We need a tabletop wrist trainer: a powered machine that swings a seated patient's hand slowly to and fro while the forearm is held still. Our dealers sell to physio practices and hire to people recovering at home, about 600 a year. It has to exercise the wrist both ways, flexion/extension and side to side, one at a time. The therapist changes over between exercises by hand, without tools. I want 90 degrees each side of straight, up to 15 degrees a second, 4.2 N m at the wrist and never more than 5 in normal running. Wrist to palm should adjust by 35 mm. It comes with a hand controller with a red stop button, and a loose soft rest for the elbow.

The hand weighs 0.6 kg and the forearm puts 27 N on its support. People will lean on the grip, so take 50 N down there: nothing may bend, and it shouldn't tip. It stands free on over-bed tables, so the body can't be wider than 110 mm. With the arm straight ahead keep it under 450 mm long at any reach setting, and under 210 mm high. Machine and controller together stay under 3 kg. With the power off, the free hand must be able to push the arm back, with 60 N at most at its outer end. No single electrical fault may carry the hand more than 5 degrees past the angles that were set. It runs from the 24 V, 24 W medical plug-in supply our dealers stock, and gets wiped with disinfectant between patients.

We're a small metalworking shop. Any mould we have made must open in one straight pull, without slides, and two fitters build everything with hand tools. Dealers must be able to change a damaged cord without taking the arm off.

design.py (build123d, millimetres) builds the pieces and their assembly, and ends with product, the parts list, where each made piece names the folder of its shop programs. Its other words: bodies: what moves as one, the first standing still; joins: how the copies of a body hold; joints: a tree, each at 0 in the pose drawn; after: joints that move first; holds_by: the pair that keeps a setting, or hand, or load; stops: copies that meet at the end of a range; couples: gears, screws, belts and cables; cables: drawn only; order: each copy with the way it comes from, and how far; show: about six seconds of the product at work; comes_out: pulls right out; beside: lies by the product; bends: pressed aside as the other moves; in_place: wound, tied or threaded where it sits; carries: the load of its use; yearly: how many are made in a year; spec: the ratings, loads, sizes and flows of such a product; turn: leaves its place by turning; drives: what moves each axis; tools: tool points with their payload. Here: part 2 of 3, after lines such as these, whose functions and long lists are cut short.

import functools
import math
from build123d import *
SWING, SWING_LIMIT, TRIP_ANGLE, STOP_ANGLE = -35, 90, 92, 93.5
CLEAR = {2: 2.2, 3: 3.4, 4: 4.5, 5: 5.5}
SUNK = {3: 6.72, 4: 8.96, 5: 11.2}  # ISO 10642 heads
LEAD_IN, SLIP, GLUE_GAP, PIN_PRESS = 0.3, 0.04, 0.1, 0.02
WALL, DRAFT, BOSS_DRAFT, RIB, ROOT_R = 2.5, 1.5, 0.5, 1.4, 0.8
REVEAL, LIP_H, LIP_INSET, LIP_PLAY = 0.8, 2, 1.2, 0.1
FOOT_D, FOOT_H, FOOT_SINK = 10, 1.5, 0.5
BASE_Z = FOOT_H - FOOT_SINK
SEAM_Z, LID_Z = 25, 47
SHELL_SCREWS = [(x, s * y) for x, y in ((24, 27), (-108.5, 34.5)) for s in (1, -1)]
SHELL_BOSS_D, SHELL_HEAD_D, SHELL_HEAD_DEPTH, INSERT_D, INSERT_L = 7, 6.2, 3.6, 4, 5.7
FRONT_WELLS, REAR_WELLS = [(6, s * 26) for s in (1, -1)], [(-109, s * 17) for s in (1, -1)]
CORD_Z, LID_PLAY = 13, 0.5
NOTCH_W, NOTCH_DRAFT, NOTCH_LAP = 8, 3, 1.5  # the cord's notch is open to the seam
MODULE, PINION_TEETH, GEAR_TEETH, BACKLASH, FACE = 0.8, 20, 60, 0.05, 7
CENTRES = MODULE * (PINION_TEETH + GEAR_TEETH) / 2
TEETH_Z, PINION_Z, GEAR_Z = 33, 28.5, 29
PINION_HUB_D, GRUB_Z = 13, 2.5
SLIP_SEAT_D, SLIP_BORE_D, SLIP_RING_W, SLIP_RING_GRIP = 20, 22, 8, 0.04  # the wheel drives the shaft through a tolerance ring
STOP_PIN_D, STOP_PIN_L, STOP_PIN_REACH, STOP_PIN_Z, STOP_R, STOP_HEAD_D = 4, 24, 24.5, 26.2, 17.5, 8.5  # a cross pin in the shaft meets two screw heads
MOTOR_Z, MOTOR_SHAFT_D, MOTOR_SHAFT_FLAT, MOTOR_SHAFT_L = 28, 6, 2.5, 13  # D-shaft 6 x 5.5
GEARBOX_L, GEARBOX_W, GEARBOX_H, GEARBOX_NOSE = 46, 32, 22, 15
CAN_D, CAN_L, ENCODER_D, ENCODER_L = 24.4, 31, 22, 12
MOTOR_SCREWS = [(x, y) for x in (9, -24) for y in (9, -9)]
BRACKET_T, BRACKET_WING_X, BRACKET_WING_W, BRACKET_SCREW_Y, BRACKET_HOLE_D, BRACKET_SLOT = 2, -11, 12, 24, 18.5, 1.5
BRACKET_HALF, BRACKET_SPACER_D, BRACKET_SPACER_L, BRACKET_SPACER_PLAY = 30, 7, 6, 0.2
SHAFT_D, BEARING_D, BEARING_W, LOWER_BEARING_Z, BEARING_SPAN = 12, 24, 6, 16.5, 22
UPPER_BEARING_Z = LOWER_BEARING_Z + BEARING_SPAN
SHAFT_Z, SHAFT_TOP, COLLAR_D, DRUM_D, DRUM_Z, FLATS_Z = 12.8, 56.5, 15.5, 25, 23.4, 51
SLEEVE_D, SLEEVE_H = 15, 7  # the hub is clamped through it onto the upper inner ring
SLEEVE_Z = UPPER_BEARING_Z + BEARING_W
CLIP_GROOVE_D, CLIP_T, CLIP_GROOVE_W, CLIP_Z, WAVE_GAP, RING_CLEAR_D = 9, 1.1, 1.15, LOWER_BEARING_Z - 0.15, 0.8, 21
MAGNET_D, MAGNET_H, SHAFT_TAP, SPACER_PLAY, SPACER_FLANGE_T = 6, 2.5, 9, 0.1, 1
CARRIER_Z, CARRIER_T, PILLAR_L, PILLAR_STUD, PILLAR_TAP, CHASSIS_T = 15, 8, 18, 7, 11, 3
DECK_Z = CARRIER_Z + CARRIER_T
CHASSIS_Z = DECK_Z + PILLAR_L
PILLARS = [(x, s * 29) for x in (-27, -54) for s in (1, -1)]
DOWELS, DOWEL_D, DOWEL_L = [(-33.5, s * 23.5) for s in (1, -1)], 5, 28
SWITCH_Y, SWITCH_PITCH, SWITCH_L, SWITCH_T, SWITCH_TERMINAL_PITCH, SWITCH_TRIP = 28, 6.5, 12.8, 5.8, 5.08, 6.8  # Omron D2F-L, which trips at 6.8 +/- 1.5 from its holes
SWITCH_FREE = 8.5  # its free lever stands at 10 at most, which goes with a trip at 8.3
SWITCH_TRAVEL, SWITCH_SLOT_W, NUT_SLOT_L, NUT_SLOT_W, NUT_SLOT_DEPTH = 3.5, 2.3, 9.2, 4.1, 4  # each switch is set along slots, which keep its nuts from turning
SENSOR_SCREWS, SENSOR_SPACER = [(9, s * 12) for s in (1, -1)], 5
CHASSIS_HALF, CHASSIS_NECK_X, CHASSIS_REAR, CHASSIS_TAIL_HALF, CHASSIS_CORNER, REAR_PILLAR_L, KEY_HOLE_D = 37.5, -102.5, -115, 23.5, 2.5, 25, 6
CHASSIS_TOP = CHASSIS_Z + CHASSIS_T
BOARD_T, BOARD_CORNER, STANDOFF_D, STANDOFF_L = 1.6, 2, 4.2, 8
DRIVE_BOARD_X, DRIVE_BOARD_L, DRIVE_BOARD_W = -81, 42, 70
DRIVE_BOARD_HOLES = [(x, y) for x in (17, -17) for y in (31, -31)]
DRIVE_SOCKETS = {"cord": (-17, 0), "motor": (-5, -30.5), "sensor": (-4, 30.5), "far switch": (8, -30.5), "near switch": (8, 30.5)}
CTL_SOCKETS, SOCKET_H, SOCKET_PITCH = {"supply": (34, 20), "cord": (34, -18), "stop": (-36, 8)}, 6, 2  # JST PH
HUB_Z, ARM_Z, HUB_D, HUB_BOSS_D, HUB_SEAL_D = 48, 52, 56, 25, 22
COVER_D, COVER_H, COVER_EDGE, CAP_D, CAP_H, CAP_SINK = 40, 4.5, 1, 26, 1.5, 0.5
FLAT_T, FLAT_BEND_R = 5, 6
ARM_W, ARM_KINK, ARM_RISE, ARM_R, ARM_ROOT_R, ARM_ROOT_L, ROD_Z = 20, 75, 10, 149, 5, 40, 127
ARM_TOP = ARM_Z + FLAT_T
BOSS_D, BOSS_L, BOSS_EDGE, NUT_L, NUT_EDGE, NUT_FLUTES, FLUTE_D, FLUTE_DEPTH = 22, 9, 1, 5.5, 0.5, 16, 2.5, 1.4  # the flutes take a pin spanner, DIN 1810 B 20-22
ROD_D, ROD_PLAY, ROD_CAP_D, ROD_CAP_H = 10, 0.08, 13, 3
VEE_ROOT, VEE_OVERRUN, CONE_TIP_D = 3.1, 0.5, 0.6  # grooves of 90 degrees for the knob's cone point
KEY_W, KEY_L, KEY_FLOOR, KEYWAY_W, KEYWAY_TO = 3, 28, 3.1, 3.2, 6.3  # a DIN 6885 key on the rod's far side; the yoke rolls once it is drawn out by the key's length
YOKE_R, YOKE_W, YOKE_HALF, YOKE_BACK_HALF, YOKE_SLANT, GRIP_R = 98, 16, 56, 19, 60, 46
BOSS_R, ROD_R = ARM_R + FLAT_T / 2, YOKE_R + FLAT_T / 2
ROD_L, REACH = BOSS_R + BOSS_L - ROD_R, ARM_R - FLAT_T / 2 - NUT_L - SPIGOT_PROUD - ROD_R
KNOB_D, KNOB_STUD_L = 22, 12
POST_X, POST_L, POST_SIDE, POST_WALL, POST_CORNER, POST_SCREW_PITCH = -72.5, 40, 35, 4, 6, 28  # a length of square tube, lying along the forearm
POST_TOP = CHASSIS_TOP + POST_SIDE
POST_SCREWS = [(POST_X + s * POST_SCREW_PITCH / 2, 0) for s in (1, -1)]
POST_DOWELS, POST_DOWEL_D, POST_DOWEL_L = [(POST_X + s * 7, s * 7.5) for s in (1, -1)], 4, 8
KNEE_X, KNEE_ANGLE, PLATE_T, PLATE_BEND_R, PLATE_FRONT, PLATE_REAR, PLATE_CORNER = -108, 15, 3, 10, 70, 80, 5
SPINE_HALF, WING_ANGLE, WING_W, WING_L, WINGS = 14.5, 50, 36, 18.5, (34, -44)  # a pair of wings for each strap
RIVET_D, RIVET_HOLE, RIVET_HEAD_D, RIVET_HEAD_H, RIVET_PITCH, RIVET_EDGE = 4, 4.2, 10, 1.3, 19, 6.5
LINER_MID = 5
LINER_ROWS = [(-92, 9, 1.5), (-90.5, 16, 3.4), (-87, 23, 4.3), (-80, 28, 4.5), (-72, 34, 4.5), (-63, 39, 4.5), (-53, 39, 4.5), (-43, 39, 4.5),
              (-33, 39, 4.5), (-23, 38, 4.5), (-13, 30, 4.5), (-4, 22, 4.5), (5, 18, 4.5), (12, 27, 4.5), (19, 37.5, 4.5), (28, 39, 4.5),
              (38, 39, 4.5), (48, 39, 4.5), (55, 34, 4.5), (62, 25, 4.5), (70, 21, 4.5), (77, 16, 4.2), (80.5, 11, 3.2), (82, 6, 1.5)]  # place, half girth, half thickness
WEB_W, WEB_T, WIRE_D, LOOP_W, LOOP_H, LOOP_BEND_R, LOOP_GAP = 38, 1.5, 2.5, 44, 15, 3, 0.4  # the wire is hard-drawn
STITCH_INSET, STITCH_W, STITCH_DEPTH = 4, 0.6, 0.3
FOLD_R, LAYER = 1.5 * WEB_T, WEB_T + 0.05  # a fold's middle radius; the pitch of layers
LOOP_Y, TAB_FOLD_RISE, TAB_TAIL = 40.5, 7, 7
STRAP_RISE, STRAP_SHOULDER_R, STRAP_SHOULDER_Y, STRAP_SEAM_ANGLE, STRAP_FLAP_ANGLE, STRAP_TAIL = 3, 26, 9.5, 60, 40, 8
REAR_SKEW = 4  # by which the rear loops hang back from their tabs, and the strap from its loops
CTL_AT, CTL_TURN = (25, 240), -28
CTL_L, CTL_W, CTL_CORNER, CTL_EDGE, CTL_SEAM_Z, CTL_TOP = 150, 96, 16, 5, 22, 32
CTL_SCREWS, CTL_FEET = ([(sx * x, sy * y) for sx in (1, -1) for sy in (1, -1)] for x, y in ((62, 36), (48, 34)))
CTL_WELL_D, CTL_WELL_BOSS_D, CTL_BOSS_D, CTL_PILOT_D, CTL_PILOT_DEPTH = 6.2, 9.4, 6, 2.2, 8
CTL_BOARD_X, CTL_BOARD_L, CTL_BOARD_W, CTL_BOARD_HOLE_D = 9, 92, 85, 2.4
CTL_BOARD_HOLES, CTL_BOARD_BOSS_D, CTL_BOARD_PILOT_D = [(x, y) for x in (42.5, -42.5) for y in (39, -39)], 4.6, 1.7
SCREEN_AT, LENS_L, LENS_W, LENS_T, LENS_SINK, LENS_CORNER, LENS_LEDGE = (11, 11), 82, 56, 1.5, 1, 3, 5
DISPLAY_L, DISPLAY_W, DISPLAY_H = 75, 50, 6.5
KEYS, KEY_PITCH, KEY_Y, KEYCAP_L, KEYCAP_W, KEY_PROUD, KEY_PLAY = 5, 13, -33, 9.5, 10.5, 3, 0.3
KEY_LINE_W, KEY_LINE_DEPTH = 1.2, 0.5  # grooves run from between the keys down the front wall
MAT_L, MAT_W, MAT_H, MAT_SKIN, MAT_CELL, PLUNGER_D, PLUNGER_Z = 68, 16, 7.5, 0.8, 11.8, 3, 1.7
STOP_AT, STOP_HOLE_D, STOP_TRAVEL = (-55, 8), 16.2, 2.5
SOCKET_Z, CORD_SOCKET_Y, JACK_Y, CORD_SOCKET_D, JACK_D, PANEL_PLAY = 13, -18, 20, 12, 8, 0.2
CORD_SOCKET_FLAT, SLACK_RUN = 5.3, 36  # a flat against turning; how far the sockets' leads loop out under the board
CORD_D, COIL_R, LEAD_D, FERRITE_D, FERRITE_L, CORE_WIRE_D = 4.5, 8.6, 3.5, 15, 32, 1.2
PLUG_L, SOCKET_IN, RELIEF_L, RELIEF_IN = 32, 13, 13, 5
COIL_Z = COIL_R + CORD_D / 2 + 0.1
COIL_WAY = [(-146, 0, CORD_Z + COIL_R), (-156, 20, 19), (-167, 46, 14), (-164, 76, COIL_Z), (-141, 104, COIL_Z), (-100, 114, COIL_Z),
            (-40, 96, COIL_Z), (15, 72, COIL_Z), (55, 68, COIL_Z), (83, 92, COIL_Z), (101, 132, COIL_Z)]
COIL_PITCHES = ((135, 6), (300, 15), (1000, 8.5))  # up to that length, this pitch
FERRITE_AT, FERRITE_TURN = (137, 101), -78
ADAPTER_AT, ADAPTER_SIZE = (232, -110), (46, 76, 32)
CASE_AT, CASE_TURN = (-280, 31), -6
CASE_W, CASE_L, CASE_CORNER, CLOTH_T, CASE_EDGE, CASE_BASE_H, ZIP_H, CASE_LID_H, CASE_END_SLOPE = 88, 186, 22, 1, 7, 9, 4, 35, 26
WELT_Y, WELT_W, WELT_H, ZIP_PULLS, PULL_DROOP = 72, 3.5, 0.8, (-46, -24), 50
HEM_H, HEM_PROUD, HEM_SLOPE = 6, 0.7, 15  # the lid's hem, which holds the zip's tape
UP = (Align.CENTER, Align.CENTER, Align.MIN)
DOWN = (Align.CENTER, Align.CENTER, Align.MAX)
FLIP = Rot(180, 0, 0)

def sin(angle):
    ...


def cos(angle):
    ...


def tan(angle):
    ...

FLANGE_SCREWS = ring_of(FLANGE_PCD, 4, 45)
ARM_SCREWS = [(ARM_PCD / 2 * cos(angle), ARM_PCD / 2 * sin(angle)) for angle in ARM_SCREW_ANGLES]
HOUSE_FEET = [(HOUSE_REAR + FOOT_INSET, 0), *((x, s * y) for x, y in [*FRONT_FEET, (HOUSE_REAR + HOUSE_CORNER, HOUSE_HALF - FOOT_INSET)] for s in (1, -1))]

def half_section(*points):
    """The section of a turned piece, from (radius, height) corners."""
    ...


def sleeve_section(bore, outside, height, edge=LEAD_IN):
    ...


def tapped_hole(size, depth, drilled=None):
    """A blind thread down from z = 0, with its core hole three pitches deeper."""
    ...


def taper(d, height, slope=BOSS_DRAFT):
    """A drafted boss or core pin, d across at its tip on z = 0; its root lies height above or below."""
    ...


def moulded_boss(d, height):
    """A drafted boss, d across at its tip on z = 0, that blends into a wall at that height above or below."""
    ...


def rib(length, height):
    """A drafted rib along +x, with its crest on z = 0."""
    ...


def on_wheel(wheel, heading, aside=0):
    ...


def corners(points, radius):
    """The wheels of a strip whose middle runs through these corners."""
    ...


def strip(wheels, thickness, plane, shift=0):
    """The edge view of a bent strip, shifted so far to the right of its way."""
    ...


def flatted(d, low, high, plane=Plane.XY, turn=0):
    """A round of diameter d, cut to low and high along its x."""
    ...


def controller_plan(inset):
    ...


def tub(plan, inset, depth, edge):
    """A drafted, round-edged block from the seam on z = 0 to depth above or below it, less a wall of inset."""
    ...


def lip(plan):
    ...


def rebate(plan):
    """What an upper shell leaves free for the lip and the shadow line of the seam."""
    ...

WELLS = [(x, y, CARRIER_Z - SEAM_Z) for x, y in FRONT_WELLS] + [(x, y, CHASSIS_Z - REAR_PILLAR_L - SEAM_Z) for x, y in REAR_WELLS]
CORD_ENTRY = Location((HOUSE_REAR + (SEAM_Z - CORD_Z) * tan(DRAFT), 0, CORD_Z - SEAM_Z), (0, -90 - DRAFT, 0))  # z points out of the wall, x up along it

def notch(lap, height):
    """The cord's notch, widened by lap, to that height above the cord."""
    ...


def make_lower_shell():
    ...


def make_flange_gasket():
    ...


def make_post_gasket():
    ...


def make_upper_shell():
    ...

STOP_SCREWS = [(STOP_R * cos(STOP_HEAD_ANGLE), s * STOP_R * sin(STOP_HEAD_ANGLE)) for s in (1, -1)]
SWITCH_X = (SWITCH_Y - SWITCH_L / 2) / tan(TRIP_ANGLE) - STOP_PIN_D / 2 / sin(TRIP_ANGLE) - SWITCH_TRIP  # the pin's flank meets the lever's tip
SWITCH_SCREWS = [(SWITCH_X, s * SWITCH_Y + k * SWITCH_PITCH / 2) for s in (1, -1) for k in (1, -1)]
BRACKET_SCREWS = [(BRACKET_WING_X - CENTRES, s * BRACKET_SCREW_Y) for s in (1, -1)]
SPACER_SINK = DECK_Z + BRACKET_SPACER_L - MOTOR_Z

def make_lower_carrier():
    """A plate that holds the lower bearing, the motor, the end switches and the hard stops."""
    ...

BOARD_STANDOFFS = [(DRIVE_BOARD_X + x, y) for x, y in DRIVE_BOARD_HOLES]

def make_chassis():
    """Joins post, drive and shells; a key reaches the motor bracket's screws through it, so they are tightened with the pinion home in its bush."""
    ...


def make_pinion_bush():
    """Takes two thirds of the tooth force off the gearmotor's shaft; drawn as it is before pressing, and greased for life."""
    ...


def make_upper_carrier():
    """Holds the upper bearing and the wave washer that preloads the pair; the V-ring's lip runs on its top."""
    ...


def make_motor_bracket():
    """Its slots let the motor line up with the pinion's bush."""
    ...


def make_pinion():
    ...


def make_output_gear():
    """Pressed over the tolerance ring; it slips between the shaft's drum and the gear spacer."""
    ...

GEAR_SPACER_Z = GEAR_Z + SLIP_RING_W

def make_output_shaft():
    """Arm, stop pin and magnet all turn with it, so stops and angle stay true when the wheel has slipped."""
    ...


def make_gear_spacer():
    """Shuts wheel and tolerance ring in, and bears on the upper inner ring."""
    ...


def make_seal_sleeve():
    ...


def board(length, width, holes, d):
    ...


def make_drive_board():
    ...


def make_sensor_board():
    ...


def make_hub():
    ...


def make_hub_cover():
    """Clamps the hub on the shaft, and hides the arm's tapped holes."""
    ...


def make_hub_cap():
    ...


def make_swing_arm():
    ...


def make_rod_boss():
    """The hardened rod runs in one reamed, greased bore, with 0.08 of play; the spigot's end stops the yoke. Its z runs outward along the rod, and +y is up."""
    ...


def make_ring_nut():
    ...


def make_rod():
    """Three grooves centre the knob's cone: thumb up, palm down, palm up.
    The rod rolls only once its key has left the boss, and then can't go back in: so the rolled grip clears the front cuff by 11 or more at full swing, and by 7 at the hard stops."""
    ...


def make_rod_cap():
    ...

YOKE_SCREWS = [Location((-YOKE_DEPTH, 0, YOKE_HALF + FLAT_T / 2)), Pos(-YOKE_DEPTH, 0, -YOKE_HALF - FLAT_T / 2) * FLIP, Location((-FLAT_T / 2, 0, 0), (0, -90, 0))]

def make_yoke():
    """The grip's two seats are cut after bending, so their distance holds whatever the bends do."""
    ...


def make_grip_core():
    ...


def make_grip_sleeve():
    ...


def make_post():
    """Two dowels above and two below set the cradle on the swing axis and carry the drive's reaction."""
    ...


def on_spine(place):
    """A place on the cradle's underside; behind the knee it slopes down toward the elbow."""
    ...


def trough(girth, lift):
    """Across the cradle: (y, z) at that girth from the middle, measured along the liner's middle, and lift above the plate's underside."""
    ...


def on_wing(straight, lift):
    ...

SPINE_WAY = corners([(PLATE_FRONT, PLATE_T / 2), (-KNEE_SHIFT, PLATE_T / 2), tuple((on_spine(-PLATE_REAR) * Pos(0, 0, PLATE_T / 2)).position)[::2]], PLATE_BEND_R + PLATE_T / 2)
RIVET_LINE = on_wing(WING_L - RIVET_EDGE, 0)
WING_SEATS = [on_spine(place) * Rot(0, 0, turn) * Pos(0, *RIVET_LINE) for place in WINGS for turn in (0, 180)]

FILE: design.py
RIVET_SEATS = [Location((s * RIVET_PITCH / 2, 0, 0), (180 + WING_ANGLE, 0, 0)) for s in (1, -1)]  # z points out of the wing


def wing():
    way = [(0, PLATE_T / 2, 0), (SPINE_HALF, PLATE_BEND_R + PLATE_T, PLATE_BEND_R + PLATE_T / 2), (*on_wing(WING_L, PLATE_T / 2), 0)]
    with BuildPart() as blade:
        extrude(strip(way, PLATE_T, Plane.YZ), amount=WING_W / 2, both=True)
        fillet([e for e in blade.edges() if abs(e.length - PLATE_T) < 0.01 and e.center().Y > on_wing(WING_L - 1, PLATE_T / 2)[0]], PLATE_CORNER)
    return blade.part


@functools.cache
def cradle_blank():
    with BuildPart() as plate:
        extrude(strip(SPINE_WAY, PLATE_T, Plane.XZ), amount=SPINE_HALF, both=True)
        fillet([e for e in plate.edges() if abs(e.length - PLATE_T) < 0.01 and abs(e.center().X) > PLATE_FRONT - 5], 2 * PLATE_CORNER)
        with Locations([on_spine(place) * Rot(0, 0, turn) for place in WINGS for turn in (0, 180)]):
            add(wing())
    return plate.part


def make_cradle_plate():
    with BuildPart() as plate:
        add(cradle_blank())
        for places, d in ((POST_SCREWS, CLEAR[5]), (POST_DOWELS, POST_DOWEL_D + SLIP)):
            with Locations([(x - KNEE_X, y) for x, y in places]):
                Hole(d / 2, 2 * PLATE_T)
        with Locations([seat * rivet for seat in WING_SEATS for rivet in RIVET_SEATS]):
            Hole(RIVET_HOLE / 2, 2 * PLATE_T)
    return plate.part


def liner_plane(place):
    """The liner's sections swing gradually through the knee."""
    lean = KNEE_ANGLE * min(max(0.5 - place / 28, 0), 1)
    return Plane(origin=on_spine(place).position, x_dir=(0, 1, 0), z_dir=(cos(lean), 0, sin(lean)))


def liner_section(place, girth, half):
    with BuildSketch(liner_plane(place)) as section:
        with BuildLine():
            for lift in (LINER_MID - half, LINER_MID + half):
                Spline([trough(girth * k / 6, lift) for k in range(-6, 7)])
            for s in (1, -1):
                ThreePointArc(trough(s * girth, LINER_MID - half), trough(s * (girth + half), LINER_MID), trough(s * girth, LINER_MID + half))
        make_face()
    return section.sketch


def head_pockets():
    """Room in the liner for the heads of the post's screws."""
    with BuildPart() as pockets:
        with Locations([(x - KNEE_X, y, PLATE_T + 3) for x, y in POST_SCREWS]):
            add(taper(10, -3, 3))
    return pockets.part


@functools.cache
def make_cradle_liner():
    with BuildPart() as liner:
        loft([liner_section(*row) for row in LINER_ROWS])
        add(cradle_blank(), mode=Mode.SUBTRACT)
        add(head_pockets(), mode=Mode.SUBTRACT)
    return liner.part


def tab_way():
    """From the rivets' line on the wing's outside, up round the loop, and back."""
    along = lambda run, out: (run * cos(WING_ANGLE) + out * sin(WING_ANGLE), run * sin(WING_ANGLE) - out * cos(WING_ANGLE))
    legs = []
    for out, y in ((WEB_T / 2, TAB_FOLD[0] - FOLD_R), (WEB_T / 2 + LAYER, TAB_FOLD[0] + FOLD_R)):
        legs.append(corners([along(-TAB_TAIL, out), along((y - out * sin(WING_ANGLE)) / cos(WING_ANGLE), out), (y, TAB_FOLD[1] + 5)], FOLD_R)[:2])
    return [*legs[0], (*TAB_FOLD, -FOLD_R), *((u, v, -r) for u, v, r in legs[1][::-1])]


TAB_FOLD = (LOOP_Y - RIVET_LINE[0], RIVET_EDGE * sin(WING_ANGLE) + TAB_FOLD_RISE)
BAR_SLACK = FOLD_R - WEB_T / 2 - WIRE_D / 2  # a fold hangs this much off the middle of its bar


def make_strap_tab():
    with BuildPart() as tab:
        extrude(strip(tab_way(), WEB_T, Plane.YZ), amount=WEB_W / 2, both=True)
        with Locations(RIVET_SEATS):
            Hole(RIVET_HOLE / 2, 2.5 * WEB_T)
    return tab.part


def make_strap_loop():
    with BuildPart() as loop:
        with BuildLine(Plane.XZ):
            FilletPolyline((LOOP_GAP / 2, 0), (LOOP_W / 2, 0), (LOOP_W / 2, LOOP_H), (-LOOP_W / 2, LOOP_H), (-LOOP_W / 2, 0), (-LOOP_GAP / 2, 0), radius=LOOP_BEND_R)
        with BuildSketch(Plane.YZ.offset(LOOP_GAP / 2)):
            Circle(WIRE_D / 2)
        sweep()
    return loop.part


def strap_way():
    """Sewn round the far loop, over the forearm, through the near loop and back on its own hook face; the spare end is turned down."""
    shoulder = lambda side, layer, way: (side * STRAP_SHOULDER_Y, STRAP_RISE, way * (STRAP_SHOULDER_R + layer * LAYER))

    def end(wheel, heading, run):
        u, v = on_wheel(wheel, math.radians(heading))
        return u + run * cos(heading), v + run * sin(heading), 0

    seam, flap = shoulder(1, 1, -1), shoulder(-1, 2, 1)
    return [end(seam, STRAP_SEAM_ANGLE - 90, -WEB_T * 2), seam, (LOOP_Y, 0, -FOLD_R), shoulder(1, 0, 1), shoulder(-1, 0, 1), (-LOOP_Y, 0, -FOLD_R), shoulder(-1, 1, -1),
            (STRAP_SHOULDER_Y, STRAP_RISE + STRAP_SHOULDER_R + LAYER + FOLD_R, FOLD_R), flap, end(flap, 180 + STRAP_FLAP_ANGLE, STRAP_TAIL)]


STITCH_LINES = [s * (WEB_W / 2 - STITCH_INSET) for s in (1, -1)]


def make_strap():
    with BuildPart() as strap:
        extrude(strip(strap_way(), WEB_T, Plane.YZ), amount=WEB_W / 2, both=True)
        for x in STITCH_LINES:
            extrude(strip(strap_way(), STITCH_DEPTH, Plane.YZ.offset(x), (STITCH_DEPTH - WEB_T) / 2), amount=STITCH_W / 2, both=True, mode=Mode.SUBTRACT)
    return strap.part


# ---------------------------------------------------------------- Hand controller

CTL_FLOOR, CTL_ROOF = BASE_Z - CTL_SEAM_Z, CTL_TOP - CTL_SEAM_Z
CTL_BOARD_SCREWS = [(CTL_BOARD_X + x, y) for x, y in CTL_BOARD_HOLES]
KEY_PLACES = [((k - (KEYS - 1) / 2) * KEY_PITCH, 0) for k in range(KEYS)]
KEYS_AT = (CTL_BOARD_X, KEY_Y)
CORD_SOCKET, JACK = (Location((CTL_L / 2 - (CTL_SEAM_Z - SOCKET_Z) * tan(DRAFT), y, SOCKET_Z - CTL_SEAM_Z), (0, 90 + DRAFT, 0)) for y in (CORD_SOCKET_Y, JACK_Y))


@functools.cache
def controller_base_room():
    with BuildPart() as room:
        add(tub(controller_plan, WALL, CTL_FLOOR, CTL_EDGE))
        with Locations(CTL_SCREWS):
            add(moulded_boss(CTL_WELL_BOSS_D, CTL_FLOOR + WALL), mode=Mode.SUBTRACT)
        with Locations([Location((*KEYS_AT, -BOARD_T), turn) for turn in (0, 90, 180, 270)]):  # a cross of ribs backs the board under the keys
            add(rib(3, CTL_FLOOR + BOARD_T), mode=Mode.SUBTRACT)
    return room.part


@functools.cache
def controller_base_openings():
    with BuildPart() as holes:
        with Locations([(x, y, -WALL) for x, y in CTL_SCREWS]):
            add(taper(CTL_WELL_D, CTL_FLOOR + WALL))
            Cylinder(CLEAR[3] / 2, WALL, align=UP)
        with Locations([(x, y, CTL_FLOOR) for x, y in CTL_FEET]):
            Cylinder(FOOT_D / 2 + 0.25, FOOT_SINK, align=UP)
    return holes.part


@functools.cache
def controller_base_moulding():
    with BuildPart() as shell:
        add(tub(controller_plan, 0, CTL_FLOOR, CTL_EDGE))
        add(controller_base_room(), mode=Mode.SUBTRACT)
        add(lip(controller_plan))
        add(controller_base_openings(), mode=Mode.SUBTRACT)
    return shell.part


def make_controller_base():
    with BuildPart() as shell:
        add(controller_base_moulding())
        extrude(CORD_SOCKET * flatted(CORD_SOCKET_D + PANEL_PLAY, -CORD_SOCKET_D, CORD_SOCKET_FLAT + PANEL_PLAY / 2), amount=WALL + 0.5, both=True, mode=Mode.SUBTRACT)  # for a GX12 socket
        with Locations(JACK):  # for a 5.5 x 2.1 jack
            Cylinder((JACK_D + PANEL_PLAY) / 2, 2 * WALL + 1, mode=Mode.SUBTRACT)
    return shell.part


@functools.cache
def controller_top_room():
    with BuildPart() as room:
        add(tub(controller_plan, WALL, CTL_ROOF, CTL_EDGE))
        add(rebate(controller_plan))
        for places, d, pilot in ((CTL_SCREWS, CTL_BOSS_D, CTL_PILOT_D), (CTL_BOARD_SCREWS, CTL_BOARD_BOSS_D, CTL_BOARD_PILOT_D)):
            with Locations(places):
                add(moulded_boss(d, CTL_ROOF - WALL), mode=Mode.SUBTRACT)
                with Locations((0, 0, CTL_PILOT_DEPTH)):
                    add(taper(pilot, -CTL_PILOT_DEPTH))
    return room.part


def key_lines():
    with BuildPart() as lines:
        with BuildSketch(Plane.XZ.offset(KEYCAP_W / 2 - KEY_Y)):
            with Locations((CTL_BOARD_X, REVEAL)), GridLocations(KEY_PITCH, 0, KEYS + 1, 1):
                Trapezoid(KEY_LINE_W, CTL_ROOF - REVEAL, 90 + DRAFT, align=(Align.CENTER, Align.MIN))
        extrude(amount=CTL_W / 2)
        add(tub(controller_plan, 0, CTL_ROOF, CTL_EDGE), mode=Mode.INTERSECT)
        add(tub(controller_plan, KEY_LINE_DEPTH, CTL_ROOF, CTL_EDGE), mode=Mode.SUBTRACT)
    return lines.part


@functools.cache
def controller_top_openings():
    with BuildPart() as holes:
        add(key_lines())
        with BuildSketch(Plane.XY.offset(CTL_ROOF - WALL)):
            with Locations(SCREEN_AT):
                RectangleRounded(LENS_L - 2 * LENS_LEDGE, LENS_W - 2 * LENS_LEDGE, 1)
            with Locations(KEYS_AT), Locations(KEY_PLACES):
                RectangleRounded(KEYCAP_L + 2 * KEY_PLAY, KEYCAP_W + 2 * KEY_PLAY, 1.5 + KEY_PLAY)
            with Locations(STOP_AT):
                Circle(STOP_HOLE_D / 2)
        extrude(amount=WALL)
        with BuildSketch(Plane.XY.offset(CTL_ROOF - LENS_SINK)):
            with Locations(SCREEN_AT):
                RectangleRounded(LENS_L + 2 * KEY_PLAY, LENS_W + 2 * KEY_PLAY, LENS_CORNER + KEY_PLAY)
        extrude(amount=LENS_SINK)
    return holes.part


@functools.cache
def make_controller_top():
    with BuildPart() as shell:
        add(tub(controller_plan, 0, CTL_ROOF, CTL_EDGE))
        add(controller_top_room(), mode=Mode.SUBTRACT)
        add(controller_top_openings(), mode=Mode.SUBTRACT)
    return shell.part


def make_window():
    with BuildPart() as pane:
        with BuildSketch():
            RectangleRounded(LENS_L, LENS_W, LENS_CORNER)
        extrude(amount=LENS_T)
    return pane.part


@functools.cache
def make_keypad():
    """Each key hangs on a thin skin over its cell, and presses a switch on the board."""
    skin = MAT_H - 2
    with BuildPart() as mat:
        with BuildSketch():
            RectangleRounded(MAT_L, MAT_W, 2)
        extrude(amount=MAT_H)
        with BuildSketch():
            with Locations(KEY_PLACES):
                RectangleRounded(MAT_CELL, MAT_CELL + 1, 1.5)
        extrude(amount=skin - MAT_SKIN, mode=Mode.SUBTRACT)
        with BuildSketch(Plane.XY.offset(skin)):
            with Locations(KEY_PLACES):
                RectangleRounded(MAT_CELL, MAT_CELL + 1, 1.5)
        extrude(amount=MAT_H, mode=Mode.SUBTRACT)
        with BuildSketch(Plane.XY.offset(skin)):
            with Locations(KEY_PLACES):
                RectangleRounded(KEYCAP_L, KEYCAP_W, 1.5)
        extrude(amount=CTL_ROOF + KEY_PROUD - skin)
        fillet(mat.edges().group_by(Axis.Z)[-1], 1)
        with Locations([(x, y, PLUNGER_Z) for x, y in KEY_PLACES]):
            Cylinder(PLUNGER_D / 2, skin - PLUNGER_Z, align=UP)
    return mat.part


def make_controller_board():
    return board(CTL_BOARD_L, CTL_BOARD_W, CTL_BOARD_HOLES, CTL_BOARD_HOLE_D)


# ---------------------------------------------------------------- Elbow rest

def case_plan(inset):
    with BuildSketch() as sketch:
        RectangleRounded(CASE_W - 2 * inset, CASE_L - 2 * inset, CASE_CORNER - inset)
    return sketch.sketch


@functools.cache
def case_dome(inset):
    with BuildPart() as dome:
        for angle in range(0, 85, 12):
            width = (CASE_W - 2 * inset) * cos(angle)
            with BuildSketch(Plane.XY.offset((CASE_LID_H - inset) * sin(angle))):
                RectangleRounded(width, CASE_L - 2 * inset - 2 * (CASE_END_SLOPE - inset) * (1 - cos(angle)), (CASE_CORNER - inset) * cos(angle))
        loft()
    return dome.part


@functools.cache
def case_lid_form(inset):
    with BuildPart() as welts:
        with Locations([(0, s * WELT_Y, 0) for s in (1, -1)]):
            Box(2 * CASE_W, WELT_W - 2 * inset, 2 * CASE_LID_H, align=UP)
        add(case_dome(inset - WELT_H), mode=Mode.INTERSECT)
    with BuildPart() as form:
        add(case_dome(inset))
        extrude(case_plan(inset - HEM_PROUD), amount=HEM_H, dir=(0, 0, 1), taper=HEM_SLOPE)
        add(welts.part)
    return form.part


@functools.cache
def make_case_lid():
    with BuildPart() as lid:
        add(case_lid_form(0))
        add(case_lid_form(CLOTH_T), mode=Mode.SUBTRACT)
    return lid.part


@functools.cache
def make_case_base():
    with BuildPart() as base:
        add(tub(case_plan, 0, -CASE_BASE_H, CASE_EDGE))
        add(tub(case_plan, CLOTH_T, -CASE_BASE_H, CASE_EDGE), mode=Mode.SUBTRACT)
    return base.part


@functools.cache
def make_case_filling():
    with BuildPart() as filling:
        add(tub(case_plan, CLOTH_T, -CASE_BASE_H, CASE_EDGE))
        extrude(case_plan(CLOTH_T), amount=ZIP_H, dir=(0, 0, 1))
        with Locations((0, 0, ZIP_H)):
            add(case_dome(CLOTH_T))
    return filling.part


# ---------------------------------------------------------------- Bought parts

def make_screw(kind, size, length):
    """ISO 7380 button, ISO 10642 sunk, ISO 7045 pan and tapping screws; the head bears on z = 0."""
    r, tip = size / 2, 0.12 * size
    with BuildPart() as screw:
        with BuildSketch(Plane.XZ):
            with BuildLine():
                point = [(0.2 * r, -length), (r, 0.8 * size - length)] if kind == "tapping" else [(r - tip, -length), (r, tip - length)]
                if kind == "sunk":
                    top = 0
                    Polyline((0, 0), (0, -length), *point, (r, r - SUNK[size] / 2), (SUNK[size] / 2, 0), close=True)
                else:
                    rim, top = 0.95 * size if kind != "pan" else {2: 2, 3: 2.8}[size], (0.55 if kind == "button" else 0.8) * size
                    edge = (0.15 if kind == "button" else 0.45) * top
                    Polyline((0.45 * rim, top), (0, top), (0, -length), *point, (r, 0), (rim, 0), (rim, edge))
                    RadiusArc((rim, edge), (0.45 * rim, top), -rim)
            make_face()
        revolve()
        with BuildSketch(Plane.XY.offset(top)):
            if kind in ("button", "sunk"):
                RegularPolygon({3: 1, 4: 1.25, 5: 1.5}[size], 6, major_radius=False)
            else:
                Rectangle(size, size / 5)
                Rectangle(size / 5, size)
        extrude(amount=-0.42 * size, mode=Mode.SUBTRACT)
    return screw.part


def make_ring(bore, outside, height, z=0):
    with BuildPart() as ring:
        revolve(half_section((bore / 2, z), (outside / 2, z), (outside / 2, z + height), (bore / 2, z + height)))
    return ring.part


def make_race(bore, outside, inner):
    with BuildPart() as race:
        revolve(sleeve_section(bore, outside, BEARING_W))
        with Locations((0, 0, BEARING_W / 2)):
            Torus((SHAFT_D + BEARING_D) / 4, 1.6 if inner else 1.57, mode=Mode.SUBTRACT if inner else Mode.ADD)
    return race.part


def make_pin(d, length):
    with BuildPart() as pin:
        Cylinder(d / 2, length, align=UP)
        chamfer(pin.edges().filter_by(GeomType.CIRCLE), min(d, length) / 10)
    return pin.part


def make_hexagon(flats, bore, height):
    with BuildPart() as nut:
        with BuildSketch():
            RegularPolygon(flats / 2, 6, major_radius=False, rotation=30)
            Circle(bore / 2, mode=Mode.SUBTRACT)
        extrude(amount=height)
    return nut.part


def make_turned(*points):
    with BuildPart() as part:
        revolve(half_section(*points))
    return part.part


def make_foot():
    return make_turned((0, 0), (FOOT_D / 2, 0), (0.42 * FOOT_D, -FOOT_H), (0, -FOOT_H))


def make_rivet():
    """As set, through both layers of a tab and the plate."""
    grip = WEB_T + LAYER + PLATE_T
    return make_turned((0, RIVET_HEAD_H), (3, RIVET_HEAD_H), (4.5, 0.8), (RIVET_HEAD_D / 2, 0), (RIVET_D / 2, 0), (RIVET_D / 2, -grip), (3.5, -grip), (3, -grip - 1), (0, -grip - 1))


def make_shaft_seal():  # as fitted, 4.5 wide
    bore, rim, top = 0.97 * SLEEVE_D / 2, SLEEVE_D / 2 + 3, SLEEVE_Z + SLEEVE_H - LID_Z
    return make_turned((bore, 1.1), (rim - 0.3, 0), (rim, 0.4), (bore + 1.5, 1.7), (rim, 2), (rim - 0.8, top), (bore, top))


def make_clamp_screw():
    cone = (5 - CONE_TIP_D) / 2
    return make_turned((0, 0), (2.5, 0), (2.5, cone - KNOB_STUD_L), (CONE_TIP_D / 2, -KNOB_STUD_L), (0, -KNOB_STUD_L))


def make_stop_screw():
    with BuildPart() as screw:
        revolve(half_section((0, -8), (1.9, -8), (2.5, -7.4), (2.5, 0), (STOP_HEAD_D / 2, 0), (STOP_HEAD_D / 2, 4.5), (STOP_HEAD_D / 2 - 0.4, 5), (0, 5)))
        with BuildSketch(Plane.XY.offset(5)):
            RegularPolygon(2, 6, major_radius=False)
        extrude(amount=-2.75, mode=Mode.SUBTRACT)
    return screw.part


def make_pillar():
    with BuildPart() as pillar:
        with BuildSketch():
            RegularPolygon(3.5, 6, major_radius=False, rotation=30)
        extrude(amount=PILLAR_L)
        Cylinder(4 / 2, PILLAR_STUD, align=DOWN)
        with Locations((0, 0, PILLAR_L)):
            add(tapped_hole(4, PILLAR_TAP), mode=Mode.SUBTRACT)
    return pillar.part


def make_strain_relief():
    """Its flanged block slides down the notch, and the upper shell shuts it in."""
    height = SEAM_Z - CORD_Z + REVEAL - LIP_PLAY
    with BuildPart() as relief:
        extrude(notch(0, height), amount=WALL, dir=(0, 0, -1))
        extrude(notch(NOTCH_LAP, height), amount=1, dir=(0, 0, 1))
        extrude(Pos(0, 0, -WALL) * notch(NOTCH_LAP, SEAM_Z - CORD_Z - 1), amount=RELIEF_IN - WALL, dir=(0, 0, -1))
        Cone(3.8, 3.2, RELIEF_L, align=UP)
        Hole(CORD_D / 2)
    return relief.part


def make_cord_socket():
    barrel = CORD_SOCKET_D / 2
    with BuildPart() as socket:
        revolve(half_section((0, -SOCKET_IN), (4, -SOCKET_IN), (4, -9), (barrel, -9), (barrel, 0), (7.5, 0), (7.5, 1.5), (barrel, 1.5), (barrel, 6), (0, 6)))
        with Locations((CORD_SOCKET_FLAT, 0, 0)):
            Box(barrel, CORD_SOCKET_D, SOCKET_IN, align=(Align.MIN, Align.CENTER, Align.MAX), mode=Mode.SUBTRACT)
    return socket.part


def make_cord_plug():
    barrel = CORD_SOCKET_D / 2
    return make_turned((0, 6), (barrel, 6), (barrel, 2), (7.5, 2), (7.5, 11), (6, 11), (6, 23), (4.5, 26), (4.5, PLUG_L), (0, PLUG_L))


def make_supply_jack():
    return make_turned((0, -SOCKET_IN), (3.25, -SOCKET_IN), (3.25, -8), (JACK_D / 2, -8), (JACK_D / 2, 0), (5, 0), (5, 2), (2.75, 2), (2.75, -7.5), (0, -7.5))


def make_supply_plug():
    return make_turned((0, -7.5), (2.75, -7.5), (2.75, 2), (5, 2), (5, 20), (3.5, 22), (2.8, PLUG_L), (0, PLUG_L))


def make_ferrite():
    end = [(LEAD_D / 2, FERRITE_L / 2), (3, FERRITE_L / 2), (3.5, 13), (6.5, 12.5), (FERRITE_D / 2, 11)]
    return make_turned(*((r, -z) for r, z in end), *end[::-1])


def make_grub_screw():
    with BuildPart() as screw:
        revolve(half_section((0, 0), (1.5, 0), (1.5, -3.64), (1.15, -4), (0, -4)))
        with BuildSketch():
            RegularPolygon(0.75, 6, major_radius=False)
        extrude(amount=-1.5, mode=Mode.SUBTRACT)
    return screw.part


def make_key():
    with BuildPart() as key:
        with BuildSketch(Plane.YZ):
            SlotOverall(KEY_L, KEY_W, rotation=90)
        extrude(amount=KEY_W)
    return key.part


def make_clip():
    with BuildPart() as clip:
        with BuildSketch():
            Circle(18.5 / 2)
            Circle(CLIP_GROOVE_D / 2, mode=Mode.SUBTRACT)
            Polygon((0, 3.8), (3, 3.8), (10, 5.5), (10, -5.5), (3, -3.8), (0, -3.8), align=None, mode=Mode.SUBTRACT)
        extrude(amount=CLIP_T)
    return clip.part


ENCODER_X = GEARBOX_NOSE - GEARBOX_L - CAN_L - ENCODER_L / 2


def make_gearmotor():
    with BuildPart() as motor:
        with BuildSketch():
            with Locations((GEARBOX_NOSE - GEARBOX_L / 2, 0)):
                RectangleRounded(GEARBOX_L, GEARBOX_W, 3)
        extrude(amount=-GEARBOX_H)
        with Locations(Location((GEARBOX_NOSE - GEARBOX_L, 0, -GEARBOX_H / 2), (0, -90, 0))):
            Cylinder(CAN_D / 2, CAN_L, align=UP)
            Cylinder(ENCODER_D / 2, CAN_L + ENCODER_L, align=UP)
        with Locations((ENCODER_X, ENCODER_D / 2, -GEARBOX_H / 2)):  # its six-pole socket
            Box(5, 8, 14)
        Hole(MOTOR_SHAFT_D / 2 + 0.03, 8)
        with Locations(MOTOR_SCREWS):
            Hole(3 / 2, 5.5)
    return motor.part


def make_gearmotor_shaft():
    with BuildPart() as shaft:
        Cylinder(MOTOR_SHAFT_D / 2 - 0.01, 8, align=DOWN)
        extrude(flatted(MOTOR_SHAFT_D - 0.02, -MOTOR_SHAFT_D, MOTOR_SHAFT_FLAT), amount=MOTOR_SHAFT_L)
    return shaft.part


def make_end_switch():
    with BuildPart() as switch:
        with Locations((1.75, 0)):
            Box(6.5, SWITCH_L, SWITCH_T)
        with Locations([(-3.25, k * SWITCH_TERMINAL_PITCH) for k in (-1, 0, 1)]):
            Box(3.5, 0.9, 0.5)
        with Locations([(0, s * SWITCH_PITCH / 2) for s in (1, -1)]):
            Hole(CLEAR[2] / 2)
        add(make_switch_lever(), mode=Mode.SUBTRACT)
    return switch.part


def make_switch_lever():
    with BuildPart() as lever:
        with BuildSketch():
            Polygon((2, 5.3), (2, 5.6), (5.3, 5.6), (SWITCH_FREE, -6.4), (SWITCH_FREE - 0.3, -6.5), (5.1, 5.3), align=None)
        extrude(amount=1.8, both=True)
    return lever.part


def make_knob():
    with BuildPart() as knob:
        with BuildSketch(Plane.XY.offset(5.5)):
            Circle(KNOB_D / 2)
            with PolarLocations(KNOB_D / 2 + 2, 7):
                Circle(3.5, mode=Mode.SUBTRACT)
            fillet(vertices(), 1.2)
        extrude(amount=8)
        chamfer(knob.edges().group_by(Axis.Z)[-1], 0.6)
        Cone(4.5, 6, 5.5, align=UP)
    return knob.part


def make_display():
    with BuildPart() as display:
        Box(DISPLAY_L, DISPLAY_W, DISPLAY_H, align=UP)
    return display.part


def make_stop_switch():
    with BuildPart() as switch:
        revolve(half_section((0, -22), (7.5, -22), (7.5, -10), (8, -10), (8, 0), (9.5, 0), (9.5, 3), (5, 3), (5, -2), (0, -2)))
        with Locations([(0, y, -22) for y in (4.5, 1.5, -1.5, -4.5)]):
            Box(2.8, 0.5, 3, align=DOWN)
    return switch.part


def make_stop_button():
    with BuildPart() as button:
        revolve(half_section((0, STOP_TRAVEL - 2), (4.95, STOP_TRAVEL - 2), (4.95, 7), (12, 8), (12, 14), (0, 14)))
        fillet(button.edges().sort_by(Axis.Z)[-1], 4)
    return button.part


def make_adapter():
    _, length, height = ADAPTER_SIZE
    with BuildPart() as adapter:
        Box(*ADAPTER_SIZE, align=UP)
        fillet(adapter.edges(), 5)
        front = Plane(origin=(0, length / 2, height / 2), x_dir=(1, 0, 0), z_dir=(0, 1, 0))
        with BuildSketch(front):  # Europlug, EN 50075
            SlotOverall(35, 13.7)
        extrude(amount=18)
        with BuildSketch(front.offset(18)):
            with GridLocations(19, 0, 2, 1):
                Circle(2)
        extrude(amount=19)
    return adapter.part


def make_zip():
    with BuildPart() as band:
        extrude(case_plan(0), amount=ZIP_H, dir=(0, 0, 1))
        extrude(Pos(0, 0, 1) * case_plan(-0.5), amount=ZIP_H - 2, dir=(0, 0, 1))
        extrude(case_plan(CLOTH_T), amount=ZIP_H, dir=(0, 0, 1), mode=Mode.SUBTRACT)
    return band.part


def make_zip_pull():
    with BuildPart() as pull:
        Box(3.5, 9, ZIP_H - 0.4, align=(Align.MIN, Align.CENTER, Align.CENTER))
        with BuildSketch(Plane(origin=(2.5, 0, 0), x_dir=(cos(PULL_DROOP), 0, -sin(PULL_DROOP)), z_dir=(sin(PULL_DROOP), 0, cos(PULL_DROOP)))):
            with Locations((6, 0)):
                RectangleRounded(13, 7, 2.5)
            with Locations((9, 0)):
                Circle(1.7, mode=Mode.SUBTRACT)
        extrude(amount=0.7, both=True)
    return pull.part


CONTROLLER = Location((*CTL_AT, CTL_SEAM_Z), CTL_TURN)
HOUSING = Pos(0, 0, SEAM_Z)


def spot(place, x=0, y=0, z=0):
    return (place * Pos(x, y, z)).position


def way_of(place, x=0, y=0, z=1):
    return spot(place, x, y, z) - place.position

def coil_stations():
    """Four stations to each turn of the coiled cord, which lies loose on the table."""
    middle, up = Edge.make_spline([Vector(*p) for p in COIL_WAY]), Vector(0, 0, 1)
    stations, run, angle, length = [], 0, 0, middle.length
    while run < length or angle % 360:
        pitch = next(pitch for to, pitch in COIL_PITCHES if run < to)
        centre, ahead = middle.position_at(min(run / length, 1)), middle.tangent_at(min(run / length, 1))
        side = up.cross(ahead).normalized()
        at = Vector(centre.X, centre.Y, max(centre.Z, COIL_Z)) + (side * sin(angle) - up * cos(angle)) * COIL_R
        stations.append((Location(), at, (side * cos(angle) + up * sin(angle) + ahead * (pitch / math.tau / COIL_R)).normalized()))
        run, angle = run + pitch / 4, angle + 90
    return stations[:-2]


# ---------------------------------------------------------------- Places

ARM = Rot(0, 0, SWING)
MOTOR = Pos(-CENTRES, 0, MOTOR_Z)
PINION = Location((-CENTRES, 0, PINION_Z), 180 / PINION_TEETH - SWING * GEAR_TEETH / PINION_TEETH)
YOKE = ARM * Pos(YOKE_R, 0, ROD_Z)
GRIP = ARM * Pos(GRIP_R, 0, ROD_Z)
KNOB = ARM * Pos(BOSS_R + BOSS_L / 2, 0, ROD_Z + VEE_ROOT + CONE_TIP_D / 2 + KNOB_STUD_L)
CRADLE = Pos(KNEE_X, 0, POST_TOP)
DRIVE_BOARD = Pos(DRIVE_BOARD_X, 0, CHASSIS_TOP - STANDOFF_L) * FLIP
SENSOR_BOARD = Pos(0, 0, CARRIER_Z - SENSOR_SPACER - BOARD_T)
SWITCHES = [Pos(SWITCH_X, s * SWITCH_Y, DECK_Z + SWITCH_T / 2) * turn for s, turn in ((1, Rot()), (-1, FLIP))]
CTL_BOARD = CONTROLLER * Pos(CTL_BOARD_X, 0, -BOARD_T)
STOP = CONTROLLER * Pos(*STOP_AT, CTL_ROOF)
FERRITE = Location((*FERRITE_AT, FERRITE_D / 2), FERRITE_TURN) * Rot(0, 90, 0)
ADAPTER = Pos(*ADAPTER_AT, 0)
CASE = Location((*CASE_AT, CASE_BASE_H), CASE_TURN)


def along_rod(radius):
    return ARM * Location((radius, 0, ROD_Z), (0, 90, 90))


def cuff(place):
    """The lower bars of a pair of loops, and the strap on their upper bars."""
    skew = REAR_SKEW * (place < 0)
    slack = BAR_SLACK - WEB_W / 2 * tan(skew)
    bars = CRADLE * on_spine(place) * Pos(0, 0, RIVET_LINE[1] + TAB_FOLD[1] + slack) * Rot(0, skew, 0)
    return bars, bars * Pos(0, 0, LOOP_H + slack) * Rot(0, skew, 0)


CUFFS = [cuff(place) for place in WINGS]

if __name__ == "__main__":
    button_3x6, button_4x10, button_4x16, button_5x8, button_5x10 = (make_screw("button", *size) for size in ((3, 6), (4, 10), (4, 16), (5, 8), (5, 10)))
    sunk_3x6, sunk_4x8, sunk_4x10, sunk_4x12, sunk_5x12 = (make_screw("sunk", *size) for size in ((3, 6), (4, 8), (4, 10), (4, 12), (5, 12)))
    pan_2x12, pan_3x6, pan_3x12, pan_3x25 = make_screw("pan", 2, 12), make_screw("pan", 3, 6), make_screw("pan", 3, 12), make_screw("pan", 3, 25)
    tapping_2, tapping_3 = make_screw("tapping", 2.2, 6.5), make_screw("tapping", 2.9, 9.5)
    inner_ring, outer_ring = make_race(SHAFT_D, 15.8, True), make_race(15.9, BEARING_D, False)
    insert, standoff, washer = make_ring(3, INSERT_D, INSERT_L, -INSERT_L), make_ring(3, STANDOFF_D, STANDOFF_L), make_ring(4.3, 9, 0.8)
    spacer, rear_pillar, dowel = make_ring(3.2, 6, SENSOR_SPACER), make_hexagon(7, 4, REAR_PILLAR_L), make_pin(DOWEL_D, DOWEL_L)
    pillar, stop_screw, switch_nut, post_dowel = make_pillar(), make_stop_screw(), make_hexagon(4, 2, 1.6), make_pin(POST_DOWEL_D, POST_DOWEL_L)
    bracket_spacer = make_ring(4.3, BRACKET_SPACER_D, BRACKET_SPACER_L)
    end_switch, switch_lever, zip_pull, foot = make_end_switch(), make_switch_lever(), make_zip_pull(), make_foot()
    tab, loop, strap, rivet = make_strap_tab(), make_strap_loop(), make_strap(), make_rivet()
    assembly = Compound(children=[
        HOUSING * make_lower_shell(),  # Lower shell-1
        HOUSING * make_upper_shell(),  # Upper shell-1
        *[HOUSING * Pos(x, y) * FLIP * insert for x, y in SHELL_SCREWS],  # Insert
        *[Pos(x, y, BASE_Z + SHELL_HEAD_DEPTH) * FLIP * pan_3x25 for x, y in SHELL_SCREWS],  # Shell screw
        *[HOUSING * Pos(x, y, z - WALL) * FLIP * button_4x10 for x, y, z in WELLS],  # Frame screw
        *[Pos(x, y, FOOT_H) * foot for x, y in HOUSE_FEET],  # Foot
        Pos(0, 0, CARRIER_Z) * make_lower_carrier(),  # Lower carrier-1
        Pos(0, 0, CHASSIS_Z) * make_chassis(),  # Chassis-1
        Pos(0, 0, UPPER_BEARING_Z) * make_upper_carrier(),  # Upper carrier-1
        *[Pos(x, y, LID_Z) * sunk_3x6 for x, y in FLANGE_SCREWS],  # Flange screw
        *[Pos(x, y, CHASSIS_TOP - DOWEL_L) * dowel for x, y in DOWELS],  # Dowel
        *[Pos(x, y, CHASSIS_Z - REAR_PILLAR_L) * rear_pillar for x, y in REAR_WELLS],  # Rear pillar
        *[Pos(x, y, DECK_Z) * pillar for x, y in PILLARS],  # Pillar
        *[Pos(x, y, CHASSIS_TOP) * sunk_4x12 for x, y in PILLARS + REAR_WELLS],  # Chassis screw
        MOTOR * make_gearmotor(),  # Gearmotor-1
        PINION * Pos(0, 0, MOTOR_Z - PINION_Z) * make_gearmotor_shaft(),  # Gearmotor shaft-1
        MOTOR * make_motor_bracket(),  # Motor bracket-1
        *[MOTOR * Pos(x, y, BRACKET_T) * button_3x6 for x, y in MOTOR_SCREWS],  # Motor screw
        *[Pos(x, y, DECK_Z - SPACER_SINK) * bracket_spacer for x, y in BRACKET_SCREWS],  # Bracket spacer
        *[Pos(x, y, MOTOR_Z + BRACKET_T) * washer for x, y in BRACKET_SCREWS],  # Bracket washer
        *[Pos(x, y, MOTOR_Z + BRACKET_T + 0.8) * button_4x16 for x, y in BRACKET_SCREWS],  # Bracket screw
        PINION * make_pinion(),  # Pinion-1
        Pos(-CENTRES, 0, CHASSIS_Z) * make_pinion_bush(),  # Pinion bush-1
        PINION * Location((MOTOR_SHAFT_FLAT + 4, 0, GRUB_Z), (0, 90, 0)) * make_grub_screw(),  # Set screw-1
        ARM * Pos(0, 0, SHAFT_Z) * make_output_shaft(),  # Output shaft-1
        ARM * Pos(0, 0, GEAR_Z) * make_output_gear(),  # Output gear-1
        Pos(0, 0, GEAR_Z) * make_ring(SLIP_SEAT_D - SLIP_RING_GRIP, SLIP_BORE_D + SLIP_RING_GRIP, SLIP_RING_W),  # Tolerance ring-1
        ARM * Location((STOP_PIN_REACH - STOP_PIN_L, 0, STOP_PIN_Z), (0, 90, 0)) * make_pin(STOP_PIN_D, STOP_PIN_L),  # Stop pin-1
        *[Pos(x, y, DECK_Z) * stop_screw for x, y in STOP_SCREWS],  # Stop screw
        Pos(0, 0, GEAR_SPACER_Z) * make_gear_spacer(),  # Gear spacer-1
        *[Pos(0, 0, z) * inner_ring for z in (LOWER_BEARING_Z, UPPER_BEARING_Z)],  # Bearing inner ring
        *[Pos(0, 0, z) * outer_ring for z in (LOWER_BEARING_Z, UPPER_BEARING_Z)],  # Bearing outer ring
        Pos(0, 0, UPPER_BEARING_Z + BEARING_W) * make_ring(20, 23.5, WAVE_GAP),  # Wave washer-1
        ARM * Pos(0, 0, CLIP_Z - CLIP_T) * make_clip(),  # Shaft clip-1
        Pos(0, 0, SHAFT_Z) * make_pin(MAGNET_D, MAGNET_H),  # Magnet-1
        *[place * end_switch for place in SWITCHES],  # End switch
        *[place * switch_lever for place in SWITCHES],  # End switch lever
        *[Pos(x, y, DECK_Z + SWITCH_T) * pan_2x12 for x, y in SWITCH_SCREWS],  # Switch screw
        *[Location((x, y, CARRIER_Z + NUT_SLOT_DEPTH - 1.6), 30) * switch_nut for x, y in SWITCH_SCREWS],  # Switch nut
        SENSOR_BOARD * make_sensor_board(),  # Sensor board-1
        *[SENSOR_BOARD * Pos(x, y, BOARD_T) * spacer for x, y in SENSOR_SCREWS],  # Sensor spacer
        *[SENSOR_BOARD * Pos(x, y) * FLIP * pan_3x12 for x, y in SENSOR_SCREWS],  # Sensor screw
        DRIVE_BOARD * make_drive_board(),  # Drive board-1
        *[Pos(x, y, CHASSIS_TOP) * FLIP * standoff for x, y in BOARD_STANDOFFS],  # Standoff
        *[DRIVE_BOARD * Pos(x, y, BOARD_T) * pan_3x6 for x, y in DRIVE_BOARD_HOLES],  # Board screw
        Pos(0, 0, CHASSIS_TOP) * make_flange_gasket(),  # Flange gasket-1
        Pos(POST_X, 0, CHASSIS_TOP) * make_post_gasket(),  # Post gasket-1
        Pos(0, 0, SLEEVE_Z) * make_seal_sleeve(),  # Seal sleeve-1
        Pos(0, 0, LID_Z) * make_shaft_seal(),  # Shaft seal-1
        ARM * Pos(0, 0, HUB_Z) * make_hub(),  # Hub-1
        ARM * Pos(0, 0, ARM_Z) * make_swing_arm(),  # Swing arm-1
        *[ARM * Pos(x, y, HUB_Z) * FLIP * sunk_4x8 for x, y in ARM_SCREWS],  # Arm screw
        ARM * Pos(0, 0, ARM_TOP) * make_hub_cover(),  # Hub cover-1
        Pos(0, 0, ARM_TOP + COVER_H - CAP_SINK - GLUE_GAP) * sunk_5x12,  # Hub screw-1
        Pos(0, 0, ARM_TOP + COVER_H - CAP_SINK) * make_hub_cap(),  # Hub cap-1
        along_rod(BOSS_R) * make_rod_boss(),  # Rod boss-1
        along_rod(BOSS_R - FLAT_T - NUT_L) * make_ring_nut(),  # Ring nut-1
        KNOB * make_knob(),  # Clamp knob-1
        KNOB * make_clamp_screw(),  # Clamp screw-1
        along_rod(ROD_R) * make_rod(),  # Rod-1
        along_rod(ROD_R + ROD_L - KEY_L / 2) * Pos(KEY_FLOOR, 0) * make_key(),  # Key-1
        along_rod(ROD_R + ROD_L) * make_rod_cap(),  # Rod cap-1
        along_rod(ROD_R + ROD_L + ROD_CAP_H) * sunk_4x10,  # Rod cap screw-1
        YOKE * make_yoke(),  # Yoke-1
        *[YOKE * place * button_5x10 for place in YOKE_SCREWS],  # Yoke screw
        GRIP * make_grip_core(),  # Grip core-1
        GRIP * make_grip_sleeve(),  # Grip sleeve-1
        Pos(POST_X, 0, CHASSIS_TOP) * make_post(),  # Post-1
        *[Pos(x, y, z) * turn * button_5x8 for z, turn in ((CHASSIS_Z, FLIP), (POST_TOP + PLATE_T, Rot())) for x, y in POST_SCREWS],  # Post screw
        *[Pos(x, y, z) * post_dowel for z in (CHASSIS_Z, POST_TOP + PLATE_T - POST_DOWEL_L) for x, y in POST_DOWELS],  # Post dowel
        CRADLE * make_cradle_plate(),  # Cradle plate-1
        CRADLE * make_cradle_liner(),  # Cradle liner-1
        *[CRADLE * seat * tab for seat in WING_SEATS],  # Strap tab
        *[CRADLE * seat * place * Pos(0, 0, WEB_T + LAYER) * rivet for seat in WING_SEATS for place in RIVET_SEATS],  # Rivet
        *[bars * Pos(0, s * LOOP_Y) * loop for bars, _ in CUFFS for s in (1, -1)],  # Strap loop
        *[place * strap for _, place in CUFFS],  # Strap
        HOUSING * CORD_ENTRY * make_strain_relief(),  # Strain relief-1
        CONTROLLER * make_controller_base(),  # Controller base-1
        CONTROLLER * make_controller_top(),  # Controller top-1
        *[CONTROLLER * Pos(x, y, -WALL) * FLIP * tapping_3 for x, y in CTL_SCREWS],  # Controller screw
        *[CONTROLLER * Pos(x, y, FOOT_H - CTL_SEAM_Z) * foot for x, y in CTL_FEET],  # Controller foot
        CTL_BOARD * make_controller_board(),  # Controller board-1
        *[CTL_BOARD * Pos(x, y) * FLIP * tapping_2 for x, y in CTL_BOARD_HOLES],  # Controller board screw
        CONTROLLER * Pos(*SCREEN_AT) * make_display(),  # Display-1
        CONTROLLER * Pos(*SCREEN_AT, CTL_ROOF - LENS_SINK) * make_window(),  # Window-1
        CONTROLLER * Pos(*KEYS_AT) * make_keypad(),  # Keypad-1
        STOP * make_stop_switch(),  # Stop switch-1
        STOP * make_stop_button(),  # Stop button-1
        STOP * Pos(0, 0, -WALL - 3) * make_hexagon(19, 16, 3),  # Stop switch nut-1
        CONTROLLER * CORD_SOCKET * make_cord_socket(),  # Cord socket-1
        CONTROLLER * CORD_SOCKET * Pos(0, 0, -WALL - 2.5) * make_hexagon(14, CORD_SOCKET_D, 2.5),  # Cord socket nut-1
        CONTROLLER * CORD_SOCKET * make_cord_plug(),  # Cord plug-1
        CONTROLLER * JACK * make_supply_jack(),  # Supply jack-1
        CONTROLLER * JACK * Pos(0, 0, -WALL - 4) * make_hexagon(13, JACK_D, 4),  # Jack nut-1
        CONTROLLER * JACK * make_supply_plug(),  # Supply plug-1
        FERRITE * make_ferrite(),  # Ferrite-1
        ADAPTER * make_adapter(),  # Adapter-1
        CASE * make_case_base(),  # Case base-1
        CASE * make_case_filling(),  # Case filling-1
        CASE * make_zip(),  # Zip-1
        *[CASE * Pos(CASE_W / 2 + 0.5, y, ZIP_H / 2) * zip_pull for y in ZIP_PULLS],  # Zip pull
        CASE * Pos(0, 0, ZIP_H) * make_case_lid(),  # Case lid-1
    ])


def made(name, material, finish, **more):
    return {name: {"folder": name.lower().replace(" ", "_"), "material": material, "finish": finish, **more}}


def bought(name, what, finish=None, **more):
    return {name: {"bought": what, **({"finish": finish} if finish else {}), **more}}


def thread(male, d, pitch, start, end):
    return {"male": male, "d": d, "pitch": pitch, "from": list(start), "to": list(end)}


def copies(name, count):
    return [f"{name}-{k + 1}" for k in range(count)]


def put(names, way=None, travel=30):
    return {"put": names if isinstance(names, list) else [names], **({"from": list(way), "travel": travel} if way else {})}


def lead(d, *stations, finish="grey plastic"):
    return {"d": d, "finish": finish, "through": [["base", list(spot(place, *at)), list(way_of(place, *way))] for place, at, way in stations]}


def cores(colours, *stations):
    """The wires of one lead; each station also gives the step from one wire to the next."""
    return [lead(CORE_WIRE_D, *((place, Vector(at) + Vector(step) * (k - (len(colours) - 1) / 2), way) for place, at, way, step in stations), finish=f"{colour} plastic")
            for k, colour in enumerate(colours)]


def from_socket(name):
    return DRIVE_BOARD, (*DRIVE_SOCKETS[name], BOARD_T + SOCKET_H), ABOVE, (SOCKET_PITCH, 0, 0)


def to_socket(name, side):
    x, y = CTL_SOCKETS[name]
    return [(CTL_BOARD, at, way, (0, -SOCKET_PITCH, 0)) for at, way in (((x + side * 6, y, -SOCKET_H - 5), (-side, 0, 0.2)), ((x + 1, y, -SOCKET_H), ABOVE))]


def slack(name):
    """A service loop on the controller's floor: with it the lead is 100 long, and is plugged while the top lies open beside the base."""
    x, y = CTL_SOCKETS[name]
    return [(CTL_BOARD, (x + run, y, z), way, (0, -CORE_WIRE_D, 0)) for run, z, way in (
        (6, -15.5, (-1, 0, 0)), (5 - SLACK_RUN, -15.5, (-1, 0, 0)), (-SLACK_RUN, -10.5, ABOVE), (5 - SLACK_RUN, -5.5, (1, 0, 0)))] + to_socket(name, -1)


BLACK, PAINT, ANODISED, STEEL = "#26282c plastic", "#2b2d31 paint", "black anodised", "stainless steel"
GEARMOTOR = "DC gear motor 24 V 7 W, self-locking worm 600:1, 1.56 N m at 7.5 rpm, two Hall channels"
END_SWITCH, STAR_KNOB = "subminiature lever microswitch D2F-L, 1 A 30 V", "star knob 22 with hardened stud M5x12, cone point 90 degrees"
STOP_BUTTON, ZIP = "latching emergency stop button 16 mm, 2 NC, 24 V 1 A", "coil zip no. 5 with two sliders"
ABOVE, BELOW, OUTWARD, INWARD = (0, 0, 1), (0, 0, -1), way_of(ARM, 1, 0, 0), way_of(ARM, -1, 0, 0)
WORLD, PANEL_OUT = Location(), way_of(CONTROLLER * JACK)
KNOB_FREE, ROLL_AT = 2.5 * 360, KEY_L  # the cone is out of its groove, the key out of the boss
ROD_CLAMP, CORD_CORES = ["Clamp screw-1", "Rod-1"], ("red", "black", "blue", "white", "yellow", "green")

product = {
    "name": "Tabletop wrist trainer",
    "yearly": 600,
    "pieces": {
        **made("Lower shell", "PC-ABS", BLACK),
        **made("Upper shell", "PC-ABS", BLACK),
        **made("Lower carrier", "mild steel S235", "blackened steel"),
